**Kick-off: compressed-air cylinder to ISO 15552, size 40, stroke 70 mm**

Builders of packaging and handling machines want a double-acting air cylinder that drops into their existing brackets. We plan 20,000 a year at a works cost below €25.

**It must fit (standard faces)**
- Bore 40 mm; stroke 70 mm, +2/0.
- 175 mm between the mounting faces. At each end, four M6 female threads, 16 mm long, on a 38 mm square, and a 35 d11 centring collar, 4 mm high at the rear.
- Rod end M12 × 1.25, 24 mm long, with 13 mm spanner flats. Its shoulder stands 30 mm ahead of the front face when retracted.
- One G1/4 port at each end, both on the same side.
- Customers' magnetic switches drop into T-slots: mouth 5.2 mm, lips 1.2 mm, room 6.5 mm wide, floor 4.8 mm deep. Fitters need slots on three sides.

**Targets**
- Cylinders stand side by side at 60 mm pitch, so no section may be wider.
- Mass 1.0 kg, since many ride on moving axes.
- Theoretical pull at least 570 N at 6 bar.
- Working pressure to 12 bar; nothing may yield at 15 bar.
- A 20 kg load at 0.5 m/s and 6 bar must stop without a hard knock, with nothing for the fitter to set.
- Side load of 50 N at the tip of the extended rod.
- −10 to 60 °C, filtered air, damp halls.
- Maintenance staff must be able to open it and renew the seals with common hand tools.

**Our shop**
We make metal and plastic machine components. Our die castings are sound only up to 7 mm of wall, and we cannot impregnate porous ones. Assembly is by hand at benches.

# The design

**What the air does to it**

The brief asks for 12 bar. Push is then 1.2 MPa × π/4 × 40² = 1,508 N. The pull target limits the rod: a 20 mm rod leaves 565 N at 6 bar, just short of 570. A 12 mm rod has no shoulder behind the M12 thread. I take 16 mm, which pulls 633 N at 6 bar and 1,267 N at 12, and for which bushes and seals are catalogue items.

Two shorter loads are worse than steady pressure. Air trapped at the end of the stroke may peak near 25 bar, and a blow on the end stop may reach about 5 kN. Both are estimates to be tested.

**Two screw jobs in each corner**

The caps must be held to the barrel, and customers' bolts must enter on the 38 mm square. A barrel crimped to its caps can't be opened for new seals. Tie rods round a plain tube can, but the tube has no switch slots, so rails would have to be added on three sides. An extruded aluminium barrel gets its slots and screw channels from the die, at no machining cost. Aluminium also lets a magnet's field through to the switches.

The cap screws want the same corners as the customers' bolts. If I moved them to the middle of the sides, an M6 hole with 2.5 mm of metal inside and 3 mm outside would end 20 + 2.5 + 6 + 3 = 31.5 mm from the axis. That makes a 63 mm section, over the limit. So one screw does both jobs: its shank holds the cap, and its long head carries the M6 mounting thread. The section stays at 54 mm.

There are 160,000 of these screws a year. The €25 aim rules out turning them from bar, so they are cold-headed, drilled, tapped and hardened to 8.8. At 7 N m each clamps with about 7/(0.2 × 0.006) = 5.8 kN, against 1.25 kN as its share of a 5 kN blow.

The barrel is 6063-T6, anodised. Its thinnest pressure wall, under the slots, is 2.5 mm, so 12 bar gives 1.2 × 40/(2 × 2.5) = 9.6 MPa. There are two slots on each of three sides. The underside is left as a round 46 mm wall between two lobes, to save metal.

**Where the 175 mm goes**

Each cap takes 33 mm, which leaves a 109 mm barrel. Each cap has a 6 mm spigot that centres it in the bore, so 97 mm remain. Travel takes 70.5 mm and two buffers 2.5 mm each. The piston gets 21.5 mm.

That holds two lip seals, facing opposite ways, with a magnet ring and a split acetal wear ring between them. The piston is turned from 6061-T6 bar, with bore and grooves in one chucking.

With the rod out, the bush and the wear ring are 52 mm apart. The 50 N side load acts 127 mm ahead of the bush's middle, so the ring carries 50 × 127/52 = 122 N and the bush 172 N. On 16 × 20 mm of bush that is 0.5 MPa. The side load stresses the rod most where it steps down to 14 mm, 39 mm ahead of the ring: 122 × 39 = 4,760 N mm on a section modulus of 269 mm³, or 18 MPa.

The rod is tempered 420 stainless, because its threads stay unplated in damp halls. The shaft is ground to 15.93 mm and hard-chromed to 15.97.

**Stopping 20 kg with nothing to set**

The load brings ½ × 20 × 0.5² = 2.5 J, and the air keeps pushing. A plain rubber pad that gave 1 mm would need 2.5 kN on average on top of 754 N of thrust, which is the hard knock we must avoid. A needle screw in each cap would tame it, but somebody has to set it, and it adds parts and drillings.

I use a plastic boss on each side of the piston. About 19 mm before the end it enters a lip seal in the cap and shuts the main exhaust. The trapped air leaves only through four slots in the boss, which grow shallower toward the piston: 2.4 mm² in all at the nose, 0.5 mm² at the stop. The exhaust therefore closes as the load slows. A polyurethane buffer takes the rest. Its contact face is about 360 mm², so full thrust at 12 bar puts 4.2 MPa on it.

The bosses are moulded acetal and must not carry the piston's clamp load. The rod's 14 mm shoulder presses on one face of the piston and a steel sleeve nut on the other, each through the bore of a boss. Each boss stands 0.3 mm clear of the piston and squeezes only the buffer's inner ring, from 2.0 to 1.6 mm, so that no air slips past inside. At 15 N m the nut clamps with about 7.5 kN, more than the 5 kN blow. That puts 155 MPa on the piston's clamp faces, so how they stand up to blows is to be tested.

**Caps too thick to cast**

Each cap holds a 21.5 mm pocket for the boss, the cushion seal's groove, the port and four deep screw holes. The metal between pocket and outer round is more than 11 mm thick, over our 7 mm limit for sound castings. Milling from bar would start the front cap as a 54 mm square blank 60.5 mm long, 0.48 kg, much of it swarf. Forging in 6061-T6 gives dense metal near the final shape. It asks for 1° of draft on the body and 2 mm radii where the round wall and the corner lobes meet. Spigot, pocket and bush seat are turned in one chucking, so the rod runs true to the bore. A lacquer covers the outside.

**Bought parts and assembly**

I buy the wrapped bush, the rod seal with its wiper, piston and cushion seals, magnet ring, O-rings and the thin rod nut. The O-rings are squeezed by 22 to 23% at nominal size.

Bush, rod seal, cushion seal and O-ring go into the front cap. The piston gets its rings and seals. Front boss, buffer, piston, rear buffer and boss go onto the rod, and the nut is tightened with threadlocker while a spanner holds the flats. The greased bore opens to 41.9 mm at its ends, wider than the free 40.8 mm seal lips, and the piston goes in from the rear. The front cap slides over a sleeve that covers the rod thread. The rear cap follows with its own cushion seal and O-ring. All eight cap screws get threadlocker, and the rod nut goes on last.

**Check against the brief**

- Standard faces: met, with 175 mm between the mounting faces, screws on a 38 mm square, 34.85 mm collars (35 d11 allows 34.76 to 34.92), 4 mm high at the rear, the rod's shoulder 30 mm out, 13 mm flats and both G1/4 ports on one side. The M6 threads are 16 mm long but start 4 mm below the mounting face, so bolts must reach past that. The M12 end is 24 mm long, including a 3 mm relief.
- Stroke: met at nominal size, 70.5 mm between unloaded buffers. That leaves 0.5 mm on the short side and 1.5 mm on the long side for the length tolerances of barrel, spigots, piston and buffers, which must be set to suit.
- Switch slots on three sides: met, six slots. Switching distance is to be tested.
- Section: met, 54 mm.
- Pull: met, 633 N.
- Mass: missed, about 1.14 kg by estimate. Side slots and solid forged caps cost the excess. I see no cheap way to shed 0.14 kg and keep the switch access and sound metal, so the buyer must say before release whether 1.14 kg will do on moving axes.
- 12 bar working: not met with the present seals, because the cushion peaks, which I put near 25 bar, pass their 16 bar rating. Before release, the piston and cushion seals must be changed for a kind whose maker allows the peaks measured at 12 bar; they may rub harder. The model still has the present 16 bar seals.
- 15 bar proof: to be tested. The barrel's wall sees only 12 MPa at 15 bar.
- 20 kg at 0.5 m/s: to be tested. I estimate that 0.5 J reaches the buffer, which is meant for 0.7 J.
- Side load: met for strength, 18 MPa in the rod, or 54 MPa with a factor of 3 for the sharp step; even annealed 420 yields only near 345 MPa. Wear is to be tested.
- Temperature and damp: to be tested.
- Service: met, with a 6 mm key, two 13 mm spanners and an 18 mm one for the rod nut.
- €25: not costed; the works cost must be worked out before release. The extruded slots, headed screws, forged caps and needle-free cushions serve it.

The cushion has limits. If it had to absorb 5 J, I estimate that 1.0 to 1.2 J would still reach the buffer. At 1 m/s a 5 kg load may spring back about 3 mm. At 12 bar the cushion peaks briefly exceed the seals' 16 bar working rating. The first two lie outside the brief's 20 kg at 0.5 m/s but stay open: the data sheet must bar loads that bring the buffer more than 0.7 J, and the buyer must say whether the spring-back will do. The third I don't accept; it needs the change of seals above.

design.py (build123d, millimetres) builds the pieces and their assembly, and ends with product, the parts list, where each made piece names the folder of its shop programs. Its other words: bodies: what moves as one, the first standing still; joins: how the copies of a body hold; joints: a tree, each at 0 in the pose drawn; flexible: thin and springy; stops: copies that meet at the end of a range; order: each copy with the way it comes from, and how far; show: about six seconds of the product at work; comes_out: pulls right out; yearly: how many are made in a year; spec: the ratings, loads, sizes and flows of such a product; turn: leaves its place by turning.

FILE: design.py
"""Double-acting profile air cylinder to ISO 15552: bore 40, stroke 70, self-adjusting cushions.
At 6 bar it pushes with 754 N and pulls with 633 N; it is rated to 12 bar.
Each piece is built along its own z, ports toward +y. Contours are lists of (diameter, z)."""
from math import radians, tan

from build123d import *


# Standard faces, ISO 15552
BORE = 40
STROKE = 70
TRAVEL = STROKE + 0.5  # the standard allows +2/0 on the stroke
WIDTH = 54
LENGTH = 105 + STROKE  # between the mounting faces
SCREW_SQUARE = 38
SCREW_D, SCREW_PITCH = 6, 1
SCREW_CORE = SCREW_D - SCREW_PITCH
MOUNT_THREAD = 16
COLLAR_D = 34.85  # 35 d11
REAR_COLLAR_L = 4
ROD_OUT = 30
END_D, END_L, FINE_PITCH = 12, 24, 1.25  # rod thread, ISO 4395
FLATS_AF, FLATS_L = 13, 6.5
PORT_D, PORT_PITCH, PORT_CORE = 13.16, 1.337, 11.8  # G1/4, ISO 228-1
PORT_TAPPED, PORT_DRILLED = 15, 18  # 12.5 of full thread and the tap's lead

# Caps: z = 0 is the mounting face. Their walls are too thick to die-cast without pores, so they are forged
CAP_L, CAP_D, CAP_LOBE = 33, 45, 13.5
CORNER_R, FORGE_R = 7.5, 2
DRAFT, INNER_DRAFT = 1, 5
EDGE, BREAK = 0.5, 0.3
PAD_W, PAD_START, PAD_R = 37.5, 8, 2
PORT_X, PORT_Z, PORT_MOUTH = -4, 22.5, 13.8
HEAD_HOLE = 9.5
NOSE_L, COLLAR_L, NOSE_D, NOSE_TIP = 21.5, 10.5, 33.5, 33
RUNOUT_ID, RUNOUT_D, RUNOUT_DEPTH = 37, 39, 0.5  # relief round the collar, just outside its turning stock
HEAD_SEAT, SHANK_HOLE = 27, 6.6
SPIGOT_PLAY, SPIGOT_L, SPIGOT_RING = 0.1, 6, 37.5  # the spigot enters the bore
CORD, GLAND_DEPTH, GLAND_W, SPIGOT_GLAND_Z = 1.5, 1.15, 2, CAP_L + 3.3  # O-rings and their grooves
MOUTH_D, MOUTH_L, CUSHION_GROOVE_D, CUSHION_GROOVE_W = 24, 1.5, 28, 5  # the cushion seal floats behind the mouth
POCKET_D, POCKET_FLOOR, ROD_HOLE = 21.5, 14, 17  # takes the cushion boss
REAR_FLOOR = 4  # the rear pocket also takes the piston nut's head
RECESS_D, FLOOR_R = 28, 2
BUSH_ID, BUSH_D, BUSH_L, BUSH_TIGHT = 16, 18, 20, 0.05  # ISO 3547, seat H7
WIPER_D, WIPER_L, WIPER_SUNK = 26, 11, 0.3
LIP_SQUEEZE = 0.8  # on the diameter, between a free lip and its bore or shaft
BEAD_D, BEAD_W, BEAD_Z, BEAD_RAMP = 28, 2, 3, 2  # groove that keeps the rod seal; its lip leaves it by the ramp

# Barrel
BARREL_L = LENGTH - 2 * CAP_L
BARREL_W, BARREL_D, BARREL_LOBE, PROFILE_R = 53, 46, 12, 0.3
SLOT_MOUTH, SLOT_LIP, SLOT_W, SLOT_DEPTH = 5.2, 1.2, 6.5, 4.8  # the trade's T-slot for cylinder switches
RAIL_HALF = 6.7  # between two slots
RIB_TOP, RIB_FOOT = 14.2, 16  # ribs outside the top slots
SIDE_TILT, SIDE_HALF = 15, 16.5  # the side slots lean outward, and their outer lips with them
LEAD_L, BORE_LEAD_L, LEAD_ANGLE = 1.5, 2, 25  # lead-ins open wider than the seals' free lips
BARREL_THREAD = 18

# Cap screw
HEAD_D, SOCKET_AF, SOCKET_MOUTH = 9, 6.1, 7.4
HEAD_L, HEAD_R, SOCKET_DEPTH, HEAD_DRILLED, SHANK_L = HEAD_SEAT - 0.5, 0.2, 3.5, 22, 22
HEAD_TAPPED = SOCKET_DEPTH + MOUNT_THREAD

# Piston and its rings
PISTON_D, LAND, RING_PLAY = 39.4, 1.4, 0.25
GROOVE_D, CUP_W = 32, 3.25
MAGNET_D, MAGNET_W, MAGNET_GAP = 38, 3, 0.5
WEAR_D, WEAR_ID, WEAR_W, WEAR_GAP = BORE - 0.2, 36.8, 4, 1.5
STEM_D, STEM_PLAY, STEM_GLAND_Z = 11, 0.04, 6
MAGNET_Z = 2 * LAND + CUP_W + RING_PLAY
WEAR_Z = MAGNET_Z + MAGNET_W + RING_PLAY + LAND
REAR_CUP_Z = WEAR_Z + WEAR_W + RING_PLAY + LAND
PISTON_L = REAR_CUP_Z + CUP_W + RING_PLAY + LAND

# Cushion boss, buffer and piston nut
SEAT_D = 14
BOSS_D, BOSS_L, BOSS_BORE, BOSS_DRAFT = 20, 26, SEAT_D + 0.15, 0.6
BOSS_ROOT = BOSS_D + 0.25  # the draft lies evenly about the seal's size
NECK_D, NECK_GAP, NECK_L, TIP_D, TIP_L = 18, 0.3, 1.6, 18, 2
VENTS, VENT_W, VENT_SHALLOW, VENT_DEEP = 4, 1, 0.05, 0.9  # depths count from the root's diameter, so they include the draft
BUFFER_D, BUFFER_ID, NOTCHES, NOTCH_W = 36, 27, 6, 3
WEB_L, GASKET_ID, GASKET_D, GASKET_L = 1.5, 17.5, 22, 2  # the buffer's inner ring grips the neck and is squeezed 20 %
BUFFER_L = (BARREL_L - TRAVEL - PISTON_L) / 2 - SPIGOT_L
SLEEVE_AF, SLEEVE_HEAD, SLEEVE_THREAD, SLEEVE_CORE, SLEEVE_DRILLED = 13, 5, 18, 8.8, 22
RIM_D, RIM_L = 17, 1.5

# Rod: z = 0 at the shoulder behind the outer thread
ROD_PLAY, CHROME = 0.03, 0.02  # f8 as plated
ROD_D = BUSH_ID - ROD_PLAY - 2 * CHROME
RAMP_L, RAMP_ANGLE = 1.7, 30  # lifts the seal's lips off the flats
RELIEF_L, RELIEF_DEPTH = 3, 0.9
NUT_AF, NUT_L, NUT_OFF = 18, 6, 9.5
STEM_THREAD_D, STEM_THREAD = 10, 15  # passes clear through the seated stem O-ring

# Places
AXIS_Z = WIDTH / 2
CORNERS = [(x * SCREW_SQUARE / 2, y * SCREW_SQUARE / 2) for x, y in ((1, 1), (-1, 1), (-1, -1), (1, -1))]
PORT_AT = (PORT_X, WIDTH / 2, PORT_Z)
CAP_END = CAP_L + SPIGOT_L
CUSHION_Z = CAP_END - MOUTH_L - CUSHION_GROOVE_W  # the face that the cushion seal shuts on
BUSH_Z = POCKET_FLOOR - LEAD_L - BUSH_L
PISTON_Y = CAP_END + BUFFER_L + TRAVEL  # the piston's front face, retracted
STEM_Z = PISTON_Y + ROD_OUT
ROD_END = STEM_Z + PISTON_L + STEM_THREAD - 1
LAND_END = ROD_END - STEM_THREAD - RELIEF_L


def taper(length, angle):
    """What a diameter changes over this length of cone."""
    return 2 * length * tan(radians(angle))


# Turned contours, each from its free end
LEAD = taper(LEAD_L, LEAD_ANGLE)
SPIGOT_D, STEM_FIT = BORE - SPIGOT_PLAY, STEM_D - STEM_PLAY
RAMP_AF = ROD_D - taper(RAMP_L, RAMP_ANGLE)
BARREL_MOUTH = [(BORE + taper(BORE_LEAD_L, LEAD_ANGLE), 0), (BORE, BORE_LEAD_L)]
NOSE = [(NOSE_TIP - 2 * EDGE, -NOSE_L), (NOSE_TIP, EDGE - NOSE_L), (NOSE_D, -COLLAR_L - EDGE), (COLLAR_D, -COLLAR_L), (COLLAR_D, 0)]
REAR_COLLAR = [(COLLAR_D - 2 * EDGE, -REAR_COLLAR_L), (COLLAR_D, EDGE - REAR_COLLAR_L), (COLLAR_D, 0)]
SPIGOT = [(SPIGOT_D - 2 * BREAK, CAP_END), (SPIGOT_D, CAP_END - BREAK), (SPIGOT_D, CAP_L)]
POCKET = [(MOUTH_D + 2 * BREAK, CAP_END), (MOUTH_D, CAP_END - BREAK), (MOUTH_D, CUSHION_Z), (POCKET_D + BREAK, CUSHION_Z),
          (POCKET_D, CUSHION_Z - BREAK), (POCKET_D, POCKET_FLOOR)]
BUSH_SEAT = [(BUSH_D + LEAD, POCKET_FLOOR), (BUSH_D, POCKET_FLOOR - LEAD_L), (BUSH_D, BUSH_Z), (ROD_HOLE, BUSH_Z)]
WIPER_SEAT = [(WIPER_D + LEAD, -NOSE_L), (WIPER_D, LEAD_L - NOSE_L), (WIPER_D, WIPER_L - NOSE_L), (ROD_HOLE, WIPER_L - NOSE_L)]
BEAD_EXIT = [(BEAD_D, BEAD_Z + BEAD_W - NOSE_L), (WIPER_D, BEAD_Z + BEAD_W + BEAD_RAMP - NOSE_L)]
ROD_FRONT = [(END_D - 2 * RELIEF_DEPTH, -END_L), (END_D, RELIEF_DEPTH - END_L), (END_D, 0), (ROD_D - LEAD, 0), (ROD_D, LEAD_L)]
ROD_REAR = [(STEM_THREAD_D - 2 * RELIEF_DEPTH, ROD_END), (STEM_THREAD_D, ROD_END - RELIEF_DEPTH), (STEM_THREAD_D, LAND_END),
            (STEM_FIT, LAND_END - LEAD_L), (STEM_FIT, STEM_Z), (SEAT_D, STEM_Z), (SEAT_D, STEM_Z - BOSS_L), (ROD_D, STEM_Z - BOSS_L)]

# Grooves: diameter, from, to
SPIGOT_GLAND = (BORE - 2 * GLAND_DEPTH, SPIGOT_GLAND_Z - GLAND_W / 2, SPIGOT_GLAND_Z + GLAND_W / 2)
STEM_GLAND = (STEM_D + 2 * GLAND_DEPTH, STEM_GLAND_Z - GLAND_W / 2, STEM_GLAND_Z + GLAND_W / 2)
CUSHION_GROOVE = (CUSHION_GROOVE_D, CUSHION_Z, CUSHION_Z + CUSHION_GROOVE_W)
BEAD_GROOVE = (BEAD_D, BEAD_Z - NOSE_L, BEAD_Z + BEAD_W - NOSE_L)
END_RELIEF = (END_D - 2 * RELIEF_DEPTH, -RELIEF_L, 0)
STEM_RELIEF = (STEM_THREAD_D - 2 * RELIEF_DEPTH, LAND_END, LAND_END + RELIEF_L)
PISTON_GROOVES = [(d, z, z + w + RING_PLAY) for d, z, w in (
    (GROOVE_D, LAND, CUP_W), (GROOVE_D, MAGNET_Z, MAGNET_W), (WEAR_ID, WEAR_Z, WEAR_W), (GROOVE_D, REAR_CUP_Z, CUP_W))]


def half_section(*contour):
    with BuildSketch(Plane.XZ) as sketch:
        Polygon(*[(d / 2, z) for d, z in contour], align=None)
    return sketch.sketch


def to_axis(*contour):
    """Half section of all that lies between a contour and the axis."""
    return half_section((0, contour[0][1]), *contour, (0, contour[-1][1]))


def band(d, z0, z1, other_d=0):
    return half_section((d, z0), (d, z1), (other_d, z1), (other_d, z0))


def tapped_hole(d, core, mouth, thread, drilled):
    """Half section of a blind tapped hole; depths carry the sign of its direction."""
    point = drilled / abs(drilled) * core / 2 / tan(radians(59))
    return half_section((0, mouth), (d, mouth), (d, mouth + thread), (core, mouth + thread), (core, mouth + drilled), (0, mouth + drilled + point))


def lobed(width, lobe, d):
    """A round wall with four diagonal screw lobes."""
    with BuildSketch() as sketch:
        Rectangle(2 * width, lobe, rotation=45)
        Rectangle(2 * width, lobe, rotation=-45)
        RectangleRounded(width, width, CORNER_R, mode=Mode.INTERSECT)
        Circle(d / 2)
    return sketch.sketch


def slot_pair(tilt):
    """Two T-slots whose mouths begin at the edges of the rail."""
    with BuildSketch() as slots:
        with Locations(Location((RAIL_HALF, BARREL_W / 2), -tilt)):
            Rectangle(SLOT_MOUTH, SLOT_DEPTH, align=(Align.MIN, Align.CENTER))
            with Locations((SLOT_MOUTH / 2, -SLOT_LIP)):
                Rectangle(SLOT_W, SLOT_DEPTH - SLOT_LIP, align=(Align.CENTER, Align.MAX))
        mirror(about=Plane.YZ)
    return slots.sketch


def barrel_outline():
    top = BARREL_W / 2
    with BuildSketch() as outline:
        Polygon((0, 0), (top, 0), (top, RAIL_HALF), (top - taper(SIDE_HALF - RAIL_HALF, SIDE_TILT) / 2, SIDE_HALF), (0, SIDE_HALF), align=None)
        mirror(about=Plane.XZ)
        mirror(about=Plane.YZ)
        Polygon((RIB_FOOT, RIB_FOOT), (RIB_TOP, top), (-RIB_TOP, top), (-RIB_FOOT, RIB_FOOT), align=None)
        add(lobed(BARREL_W, BARREL_LOBE, BARREL_D))
        for side, tilt in ((-90, SIDE_TILT), (0, 0), (90, SIDE_TILT)):
            add(slot_pair(tilt).rotate(Axis.Z, side), mode=Mode.SUBTRACT)
        fillet(corners(outline.sketch_local), PROFILE_R)
    return outline.sketch


def corners(sketch):
    """The vertices at which an outline changes direction."""
    sides = sketch.face().outer_wire().order_edges()
    kinks = [b @ 0 for a, b in zip(sides, [*sides[1:], sides[0]]) if (a % 1).get_angle(b % 0) > 5]
    return [v for v in sketch.vertices() if any((Vector(v) - k).length < 0.001 for k in kinks)]


def make_barrel():
    with BuildPart() as barrel:
        extrude(barrel_outline(), BARREL_L, dir=(0, 0, 1))
        revolve(to_axis(*BARREL_MOUTH, *[(d, BARREL_L - z) for d, z in BARREL_MOUTH[::-1]]), mode=Mode.SUBTRACT)
        with Locations(*CORNERS):
            Hole(SCREW_CORE / 2)
        with Locations(-Plane.XY, Plane.XY.offset(BARREL_L)), Locations(*CORNERS):
            Hole(SCREW_D / 2, BARREL_THREAD)
    return barrel.part


def pad_outline(stock=0):
    with BuildSketch(Plane.XZ.offset(-WIDTH / 2)) as pad:
        with Locations((0, PAD_START)):
            Trapezoid(PAD_W + taper(stock, 2 * DRAFT), CAP_L + stock - PAD_START, 90 + 2 * DRAFT, align=(Align.CENTER, Align.MIN))
        fillet(pad.vertices().group_by(Axis.Y)[0], PAD_R)
    return pad.sketch


def cap_body(stock=0):
    """The drafted block of both caps with its level port pad; stock is the allowance on its two faces."""
    with BuildPart() as body:
        with BuildSketch(Plane.XY.offset(-stock)) as outline:
            add(lobed(WIDTH, CAP_LOBE, CAP_D))
            Rectangle(SCREW_SQUARE, WIDTH / 2, align=(Align.CENTER, Align.MIN))
            fillet(corners(outline.sketch_local), FORGE_R)
        extrude(amount=CAP_L + 2 * stock, dir=(0, 0, 1))
        draft(body.faces().filter_by(Plane.XY, reverse=True), -Plane.XY.offset(CAP_L + stock), DRAFT)
        fillet(body.edges().group_by(Axis.Z)[0], BREAK + stock)
        extrude(pad_outline(stock), PAD_R)
        revolve(half_section((RUNOUT_ID - stock, -stock), (RUNOUT_ID + RUNOUT_DEPTH, RUNOUT_DEPTH), (RUNOUT_D - 2 * RUNOUT_DEPTH, RUNOUT_DEPTH),
                             (RUNOUT_D + 2 * stock, -stock)), mode=Mode.SUBTRACT)
    return body.part


def recess(stock=0):
    with BuildPart() as room:
        revolve(to_axis((RECESS_D + taper(REAR_COLLAR_L + stock, INNER_DRAFT), -REAR_COLLAR_L - stock), (RECESS_D, 0)))
        fillet(room.edges().group_by(Axis.Z)[-1], FLOOR_R)
    return room.part


def cap(collar):
    """What both caps share: collar, spigot, cushion pocket, port and screw holes."""
    with BuildPart() as part:
        add(cap_body())
        revolve(to_axis(*collar))
        revolve(to_axis(*SPIGOT))
        revolve(band(*SPIGOT_GLAND, BORE), mode=Mode.SUBTRACT)
        revolve(to_axis(*POCKET), mode=Mode.SUBTRACT)
        revolve(band(*CUSHION_GROOVE), mode=Mode.SUBTRACT)
        port = revolve(tapped_hole(PORT_D, PORT_CORE, 0, -PORT_TAPPED, -PORT_DRILLED), mode=Mode.PRIVATE)
        with Locations(Plane(PORT_AT, z_dir=(0, 1, 0))):
            add(port, mode=Mode.SUBTRACT)
            CounterSinkHole(PORT_CORE / 2, PORT_MOUTH / 2, PORT_PITCH, counter_sink_angle=90)
        with Locations(-Plane.XY), Locations(*CORNERS):
            CounterBoreHole(SHANK_HOLE / 2, HEAD_HOLE / 2, HEAD_SEAT)
    return part.part


def make_front_cap():
    with BuildPart() as front:
        add(cap(NOSE))
        revolve(to_axis(*WIPER_SEAT, *BUSH_SEAT[::-1]), mode=Mode.SUBTRACT)
        revolve(to_axis(BEAD_GROOVE[:2], *BEAD_EXIT), mode=Mode.SUBTRACT)
    return front.part


def make_rear_cap():
    with BuildPart() as rear:
        add(cap(REAR_COLLAR))
        revolve(band(POCKET_D, REAR_FLOOR, POCKET_FLOOR), mode=Mode.SUBTRACT)
        add(recess(), mode=Mode.SUBTRACT)
    return rear.part


def make_cap_screw():
    """z = 0 under the head, which has a key socket and the ISO 15552 mounting thread. Tightened to 7 N m."""
    with BuildPart() as screw:
        revolve(to_axis((SCREW_CORE - EDGE, -SHANK_L), (SCREW_D, SCREW_PITCH - SHANK_L), (SCREW_D, 0), (HEAD_D, 0),
                        (HEAD_D, HEAD_L - BREAK), (HEAD_D - 2 * BREAK, HEAD_L)))
        fillet(screw.edges().filter_by_position(Axis.Z, 0, 0).sort_by(SortBy.RADIUS)[0], HEAD_R)
        revolve(tapped_hole(SCREW_D, SCREW_CORE, HEAD_L, -HEAD_TAPPED, -HEAD_DRILLED), mode=Mode.SUBTRACT)
        with BuildSketch(Plane.XY.offset(HEAD_L)):
            RegularPolygon(SOCKET_AF / 2, 6, major_radius=False)
        extrude(amount=-SOCKET_DEPTH, mode=Mode.SUBTRACT)
        with Locations((0, 0, HEAD_L)):
            CounterSinkHole(SCREW_CORE / 2, SOCKET_MOUTH / 2, SOCKET_DEPTH, counter_sink_angle=90)
    return screw.part


def make_rod():
    with BuildPart() as rod:
        revolve(to_axis(*ROD_FRONT, *ROD_REAR[::-1]))
        with BuildSketch(Plane.XZ), Locations(*[(d / 2, z) for d, z, _ in (END_RELIEF, STEM_RELIEF)]):
            RectangleRounded(ROD_D, RELIEF_L, RELIEF_DEPTH, align=Align.MIN)
        revolve(mode=Mode.SUBTRACT)
        side = half_section((FLATS_AF, 0), (BORE, 0), (BORE, FLATS_L + 2 * RAMP_L), (2 * ROD_D - RAMP_AF, FLATS_L + 2 * RAMP_L),
                            (RAMP_AF, FLATS_L), (FLATS_AF, FLATS_L))
        flat = extrude(side, ROD_D / 2, both=True, mode=Mode.PRIVATE)
        with PolarLocations(0, 2):
            add(flat, mode=Mode.SUBTRACT)
    return rod.part


def make_piston():
    with BuildPart() as piston:
        revolve(band(PISTON_D, 0, PISTON_L, STEM_D))
        chamfer(piston.edges().filter_by(GeomType.CIRCLE), BREAK)
        for groove in PISTON_GROOVES:
            revolve(band(*groove, BORE), mode=Mode.SUBTRACT)
        revolve(band(*STEM_GLAND), mode=Mode.SUBTRACT)
    return piston.part


def hexagon(af, z0, z1):
    """A hexagon whose upper corners are chamfered at 30 degrees."""
    with BuildPart() as part:
        with BuildSketch(Plane.XY.offset(z0)):
            RegularPolygon(af / 2, 6, major_radius=False, rotation=30)
        extrude(amount=z1 - z0)
        revolve(to_axis((af - EDGE + taper(z1 - z0, 60), z0), (af - EDGE, z1)), mode=Mode.INTERSECT)
    return part.part


def make_piston_nut():
    """Tightened to 15 N m. Its sleeve clamps the piston; its rim presses the rear cushion boss onto the buffer."""
    with BuildPart() as nut:
        revolve(band(SEAT_D, 0, BOSS_L))
        revolve(band(RIM_D, BOSS_L, BOSS_L + RIM_L))
        add(hexagon(SLEEVE_AF, BOSS_L + RIM_L, BOSS_L + RIM_L + SLEEVE_HEAD), rotation=(0, 0, 30))
        revolve(tapped_hole(STEM_THREAD_D, SLEEVE_CORE, 0, SLEEVE_THREAD, SLEEVE_DRILLED), mode=Mode.SUBTRACT)
        with Locations(-Plane.XY):
            CounterSinkHole(SLEEVE_CORE / 2, STEM_THREAD_D / 2 + BREAK, FINE_PITCH, counter_sink_angle=90)
    return nut.part


def make_cushion_boss():
    """The vents grow shallower toward the piston, so they throttle harder as the load slows."""
    crest = BOSS_ROOT - taper(BOSS_L - TIP_L - NECK_L, BOSS_DRAFT)
    with BuildPart() as boss:
        revolve(half_section((BOSS_BORE + taper(BOSS_L, BOSS_DRAFT), NECK_GAP), (NECK_D, NECK_GAP), (NECK_D, NECK_L), (BOSS_ROOT, NECK_L),
                             (crest, BOSS_L - TIP_L), (TIP_D, BOSS_L), (BOSS_BORE + 2 * BREAK, BOSS_L), (BOSS_BORE, BOSS_L - BREAK)))
        ramp = half_section((BOSS_ROOT - 2 * VENT_SHALLOW, NECK_L), (BORE, NECK_L), (BORE, BOSS_L), (BOSS_ROOT - 2 * VENT_DEEP, BOSS_L))
        vent = extrude(ramp, VENT_W / 2, both=True, mode=Mode.PRIVATE)
        with PolarLocations(0, VENTS, 45):
            add(vent, mode=Mode.SUBTRACT)
    return boss.part


def make_buffer():
    """The notches let air onto the whole piston face at the stop; the inner ring seals the boss to the piston."""
    with BuildPart() as buffer:
        revolve(half_section((GASKET_ID, 0), (BUFFER_D, 0), (BUFFER_D - taper(BUFFER_L, DRAFT), BUFFER_L), (BUFFER_ID, BUFFER_L),
                             (BUFFER_ID - 2 * EDGE, WEB_L), (GASKET_D + 2 * EDGE, WEB_L), (GASKET_D, GASKET_L), (GASKET_ID, GASKET_L)))
        with Locations((0, 0, WEB_L)), PolarLocations(BUFFER_D / 2, NOTCHES):
            Box(BUFFER_D - BUFFER_ID + NOTCH_W, NOTCH_W, BUFFER_L, align=(Align.CENTER, Align.CENTER, Align.MIN), mode=Mode.SUBTRACT)
    return buffer.part


def make_wear_ring():
    with BuildPart() as ring:
        revolve(band(WEAR_D, 0, WEAR_W, WEAR_ID))
        with Locations((0, -WEAR_D / 2, 0)):
            Box(WEAR_GAP, WEAR_W, 2 * WEAR_W, mode=Mode.SUBTRACT)
    return ring.part


# Bought parts, at their free sizes; the lips' outlines are typical ones

def make_rod_seal():
    """z = 0 at the nose's face: wiper lip outward, pressure lips inward, a bead on the outside."""
    lip = ROD_D - LIP_SQUEEZE
    with BuildPart() as seal:
        revolve(half_section((WIPER_D, WIPER_SUNK), (WIPER_D, 7), (WIPER_D + LIP_SQUEEZE, WIPER_L), (23.5, WIPER_L), (21, 7.5), (18, 10.5),
                             (lip, 10.5), (lip, 9.5), (17, 6.5), (17, 3), (lip, 1), (lip, WIPER_SUNK),
                             (17.5, WIPER_SUNK), (19.5, 3), (20.5, 3), (21, WIPER_SUNK)))
        revolve(half_section((WIPER_D, BEAD_Z), (BEAD_D - 0.2, BEAD_Z), (BEAD_D - 0.2, BEAD_Z + BEAD_W), (WIPER_D, BEAD_Z + BEAD_W + BEAD_RAMP)))
    return seal.part


def make_piston_seal():
    """Heel on z = 0, lips toward +z."""
    with BuildPart() as seal:
        revolve(half_section((GROOVE_D, 0), (PISTON_D, 0), (BORE + LIP_SQUEEZE, 2.8), (38.5, CUP_W), (36.5, 1.5), (35.5, 1.5),
                             (33.5, CUP_W), (GROOVE_D - LIP_SQUEEZE, 2.8)))
    return seal.part


def make_cushion_seal():
    """Folded into its groove, it seals with its face at z = 0; incoming air lifts it and passes round it, through the notches."""
    d, height, lip = CUSHION_GROOVE_D - 0.6, CUSHION_GROOVE_W - 0.4, BOSS_D - LIP_SQUEEZE
    with BuildPart() as seal:
        revolve(half_section((21, 0), (d, 0), (d, height), (24, height), (23, 1.8), (21.5, 4.2), (lip, 4.2), (lip, 3.2)))
        with Locations((0, 0, height)), PolarLocations(d / 2, NOTCHES):
            Box(5, NOTCH_W, 2.4, mode=Mode.SUBTRACT)
    return seal.part


def make_magnet():
    """Split, so that it opens over the piston's lands."""
    with BuildPart() as magnet:
        revolve(band(MAGNET_D, 0, MAGNET_W, GROOVE_D))
        with Locations((0, -MAGNET_D / 2, 0)):
            Box(MAGNET_GAP, MAGNET_D, 2 * MAGNET_W, mode=Mode.SUBTRACT)
    return magnet.part


def make_bush():
    with BuildPart() as bush:
        revolve(band(BUSH_D + BUSH_TIGHT, 0, BUSH_L, BUSH_ID))
        chamfer(bush.edges().filter_by(GeomType.CIRCLE), 0.2)
    return bush.part


def make_o_ring(bore):
    with BuildPart() as ring:
        Torus((bore + CORD) / 2, CORD / 2)
    return ring.part


def make_rod_nut():
    with BuildPart() as nut:
        add(hexagon(NUT_AF, NUT_L / 2, NUT_L))
        mirror(about=Plane.XY.offset(NUT_L / 2))
        Hole(END_D / 2)
    return nut.part


def rearward(y, x=0, z=0):
    return Plane((x, y, AXIS_Z + z), x_dir=(-1, 0, 0), z_dir=(0, 1, 0)).location


def forward(y, x=0, z=0):
    return Plane((x, y, AXIS_Z + z), x_dir=(1, 0, 0), z_dir=(0, -1, 0)).location


if __name__ == "__main__":
    screw, boss, buffer = make_cap_screw(), make_cushion_boss(), make_buffer()
    cup, cushion_seal, barrel_ring = make_piston_seal(), make_cushion_seal(), make_o_ring(SPIGOT_RING)
    assembly = Compound(children=[
        rearward(CAP_L) * make_barrel(),  # Barrel-1
        rearward(0) * make_front_cap(),  # Front cap-1
        forward(LENGTH) * make_rear_cap(),  # Rear cap-1
        *[forward(HEAD_SEAT, x, z) * screw for x, z in CORNERS],  # Cap screw
        *[rearward(LENGTH - HEAD_SEAT, x, z) * screw for x, z in CORNERS],  # Cap screw
        rearward(BUSH_Z) * make_bush(),  # Rod bush-1
        rearward(-NOSE_L) * make_rod_seal(),  # Rod seal-1
        rearward(CUSHION_Z) * cushion_seal,  # Cushion seal-1
        forward(LENGTH - CUSHION_Z) * cushion_seal,  # Cushion seal-2
        rearward(SPIGOT_GLAND_Z) * barrel_ring,  # Barrel O-ring-1
        forward(LENGTH - SPIGOT_GLAND_Z) * barrel_ring,  # Barrel O-ring-2
        rearward(-ROD_OUT) * make_rod(),  # Piston rod-1
        forward(-ROD_OUT - NUT_OFF) * make_rod_nut(),  # Rod nut-1
        rearward(PISTON_Y) * make_piston(),  # Piston-1
        rearward(PISTON_Y + PISTON_L) * make_piston_nut(),  # Piston nut-1
        rearward(PISTON_Y + STEM_GLAND_Z) * make_o_ring(STEM_D),  # Stem O-ring-1
        forward(PISTON_Y + MAGNET_Z - LAND) * cup,  # Piston seal-1
        rearward(PISTON_Y + REAR_CUP_Z) * cup,  # Piston seal-2
        rearward(PISTON_Y + MAGNET_Z) * make_magnet(),  # Magnet ring-1
        rearward(PISTON_Y + WEAR_Z) * make_wear_ring(),  # Wear ring-1
        forward(PISTON_Y) * boss,  # Cushion boss-1
        rearward(PISTON_Y + PISTON_L) * boss,  # Cushion boss-2
        forward(PISTON_Y) * buffer,  # Buffer-1
        rearward(PISTON_Y + PISTON_L) * buffer,  # Buffer-2
    ])


def thread(male, d, pitch, z0, z1, at=(0, 0)):
    return {"male": male, "d": d, "pitch": pitch, "from": [*at, z0], "to": [*at, z1]}


def put(way, travel, *copies):
    return {"put": list(copies), "from": [0, way, 0], "travel": travel}


FRONT, REAR = -1, 1
PORT_THREAD = {"male": False, "d": PORT_D, "pitch": PORT_PITCH, "from": PORT_AT, "to": [PORT_X, WIDTH / 2 - PORT_TAPPED, PORT_Z]}
FRONT_PORT = [-PORT_X, PORT_Z, WIDTH]
REAR_PORT = [PORT_X, LENGTH - PORT_Z, WIDTH]

product = {
    "name": "ISO 15552 pneumatic cylinder, bore 40, stroke 70",
    "yearly": 20000,
    "pieces": {
        "Barrel": {"folder": "barrel", "material": "aluminium 6063-T6", "finish": "anodised aluminium",
                   "threads": [thread(False, SCREW_D, SCREW_PITCH, *span, at) for at in CORNERS
                               for span in ((0, BARREL_THREAD), (BARREL_L, BARREL_L - BARREL_THREAD))]},
        "Front cap": {"folder": "front_cap", "material": "aluminium 6061-T6", "finish": "#c9cbce paint", "threads": [PORT_THREAD]},
        "Rear cap": {"folder": "rear_cap", "material": "aluminium 6061-T6", "finish": "#c9cbce paint", "threads": [PORT_THREAD]},
        "Cap screw": {"folder": "cap_screw", "material": "bolt steel 23MnB4", "finish": "zinc steel",
                      "threads": [thread(True, SCREW_D, SCREW_PITCH, -2 * SCREW_PITCH, -SHANK_L),
                                  thread(False, SCREW_D, SCREW_PITCH, HEAD_L - SOCKET_DEPTH, HEAD_L - HEAD_TAPPED)]},
        "Piston rod": {"folder": "rod", "material": "stainless steel 420", "finish": "chrome",
                       "threads": [thread(True, END_D, FINE_PITCH, -RELIEF_L, -END_L),
                                   thread(True, STEM_THREAD_D, FINE_PITCH, ROD_END - STEM_THREAD, ROD_END)]},
        "Piston": {"folder": "piston", "material": "aluminium 6061-T6", "finish": "aluminium"},
        "Piston nut": {"folder": "piston_nut", "material": "cold-heading steel C10C", "finish": "zinc steel",
                       "threads": [thread(False, STEM_THREAD_D, FINE_PITCH, 0, SLEEVE_THREAD)]},
        "Cushion boss": {"folder": "cushion_boss", "material": "acetal (POM)", "finish": "white plastic"},
        "Buffer": {"folder": "buffer", "material": "TPU", "finish": "#1e9be0 plastic"},
        "Wear ring": {"folder": "wear_ring", "material": "acetal (POM)", "finish": "black plastic", "flexible": True},
        "Rod nut": {"bought": "ISO4035 M12x1.25", "finish": "zinc steel"},
        "Rod bush": {"bought": "wrapped composite bush 16 x 18 x 20", "material": "mild steel strip with sintered bronze and PTFE lining",
                     "finish": "tin-plated steel", "grams": 8},
        "Rod seal": {"bought": "pneumatic rod lip seal with wiper 16 x 26 x 10.7, polyurethane, 16 bar", "material": "rubber PU",
                     "finish": "#1e9be0 plastic", "grams": 3.5},
        "Piston seal": {"bought": "pneumatic piston lip seal 32 x 40 x 3.25, polyurethane u-cup, 16 bar", "material": "rubber PU",
                        "finish": "#1e9be0 plastic", "grams": 1.3},
        "Cushion seal": {"bought": "pneumatic cushioning lip seal 20 x 28 x 4.6, polyurethane, 16 bar", "material": "rubber PU",
                         "finish": "#1e9be0 plastic", "grams": 1.2},
        "Magnet ring": {"bought": "flexible piston magnet ring 38 x 32 x 3, split, rubber-bonded ferrite", "material": "rubber NBR with ferrite",
                        "finish": "black rubber", "grams": 3.6},
        "Barrel O-ring": {"bought": f"ORING {SPIGOT_RING}x{CORD}", "material": "rubber NBR"},
        "Stem O-ring": {"bought": f"ORING {STEM_D}x{CORD}", "material": "rubber NBR"},
    },
    "bodies": {
        "housing": ["Barrel-1"],
        "rod": ["Piston rod-1", "Piston-1", "Piston nut-1", "Stem O-ring-1", "Piston seal-1", "Piston seal-2",
                "Magnet ring-1", "Wear ring-1", "Cushion boss-1", "Cushion boss-2", "Buffer-1", "Buffer-2"],
        "nut": ["Rod nut-1"],
    },
    "joins": [["Rod bush-1", "Front cap-1", "press"], ["Rod seal-1", "Front cap-1", "snap"],
              ["Piston nut-1", "Piston rod-1", "glue"], *[[f"Cap screw-{n}", "Barrel-1", "glue"] for n in range(1, 9)]],
    "joints": [{"name": "stroke", "type": "turn-slide", "on": "housing", "moves": "rod", "at": [0, 0, AXIS_Z], "axis": [0, -1, 0],
                "range": {"slide": [0, TRAVEL], "turn": [-180, 180]}},  # the rod turns without end
               {"name": "lock nut", "type": "screw", "on": "rod", "moves": "nut", "at": [0, -ROD_OUT - NUT_OFF, AXIS_Z], "axis": [0, -1, 0],
                "pitch": FINE_PITCH, "range": [360 * mm / FINE_PITCH for mm in (-NUT_OFF, END_L - NUT_OFF)], "comes_out": True}],
    "stops": [{"joint": "stroke.slide", "at": 0, "between": ["Buffer-2", "Rear cap-1"]},
              {"joint": "stroke.slide", "at": TRAVEL, "between": ["Buffer-1", "Front cap-1"]}],
    "order": [
        {"put": ["Barrel-1"]},
        {"group": "piston", "steps": [
            {"put": ["Piston-1"]}, put(FRONT, 15, "Stem O-ring-1"), put(FRONT, 20, "Magnet ring-1"), put(REAR, 20, "Wear ring-1"),
            put(FRONT, 15, "Piston seal-1"), put(REAR, 15, "Piston seal-2")]},
        {"group": "rear boss", "steps": [{"put": ["Cushion boss-2"]}, put(FRONT, 10, "Buffer-2")]},
        {"group": "rod", "steps": [
            {"put": ["Piston rod-1"]}, put(REAR, 70, "Cushion boss-1"), put(REAR, 50, "Buffer-1"), put(REAR, 45, "@piston"),
            put(REAR, 25, "@rear boss"), put(REAR, 35, "Piston nut-1")]},
        put(REAR, 210, "@rod"),
        {"group": "front cap", "steps": [
            {"put": ["Front cap-1"]}, put(REAR, 55, "Rod bush-1"),
            put(FRONT, 20, "Rod seal-1"), put(REAR, 15, "Cushion seal-1"), put(REAR, 15, "Barrel O-ring-1")]},
        put(FRONT, 100, "@front cap"),
        put(FRONT, 55, *[f"Cap screw-{n}" for n in (1, 2, 3, 4)]),
        {"group": "rear cap", "steps": [
            {"put": ["Rear cap-1"]}, put(FRONT, 15, "Cushion seal-2"), put(FRONT, 15, "Barrel O-ring-2")]},
        put(REAR, 40, "@rear cap"),
        put(REAR, 55, *[f"Cap screw-{n}" for n in (5, 6, 7, 8)]),
        put(FRONT, 25, "Rod nut-1"),
    ],
    "show": [{"move": {"stroke.slide": TRAVEL - 15}, "seconds": 1.4, "steady": True}, {"move": {"stroke.slide": TRAVEL}, "seconds": 1.4},
             {"move": {"stroke.slide": 15}, "seconds": 1.4, "steady": True}, {"move": {"stroke.slide": 0}, "seconds": 1.4}],
    "spec": {
        "size": [END_L + ROD_OUT + LENGTH + REAR_COLLAR_L, WIDTH, WIDTH],
        "grams": 999,
        "mates": [["Front cap-1", "ISO cylinder front 40", [0, 0, AXIS_Z], [0, -1, 0]],
                  ["Rear cap-1", "ISO cylinder 40", [0, LENGTH, AXIS_Z], [0, 1, 0]],
                  ["Piston rod-1", "rod thread M12x1.25"],
                  ["Front cap-1", "G1/4 port", FRONT_PORT, [0, 0, 1]],
                  ["Rear cap-1", "G1/4 port", REAR_PORT, [0, 0, 1]]],
        # 754 N at 6 bar, of which 70 % moves a load
        "work": [{"drive": "stroke.slide", "by": "fluid", "out": "stroke.slide", "travel": STROKE, "newtons": 528, "rated": 754}],
        # Full thrust at 12 bar, taken both ways although the pull is 1267 N
        "loads": [{"in": "Barrel-1", "bar": 12},
                  *[{"on": "Piston rod-1", "newtons": 1508, "way": [0, way, 0], "at": [0, -ROD_OUT - END_L, AXIS_Z]} for way in (FRONT, REAR)]],
        "flows": [{"of": "air", "bar": 12, "in": [*port[:2], WIDTH - 2], "out": [0, y, AXIS_Z + 15], "open": {"stroke.slide": STROKE / 2}, "bore": 6}
                  for port, y in ((FRONT_PORT, CAP_END + 10), (REAR_PORT, LENGTH - CAP_END - 10))],
    },
}
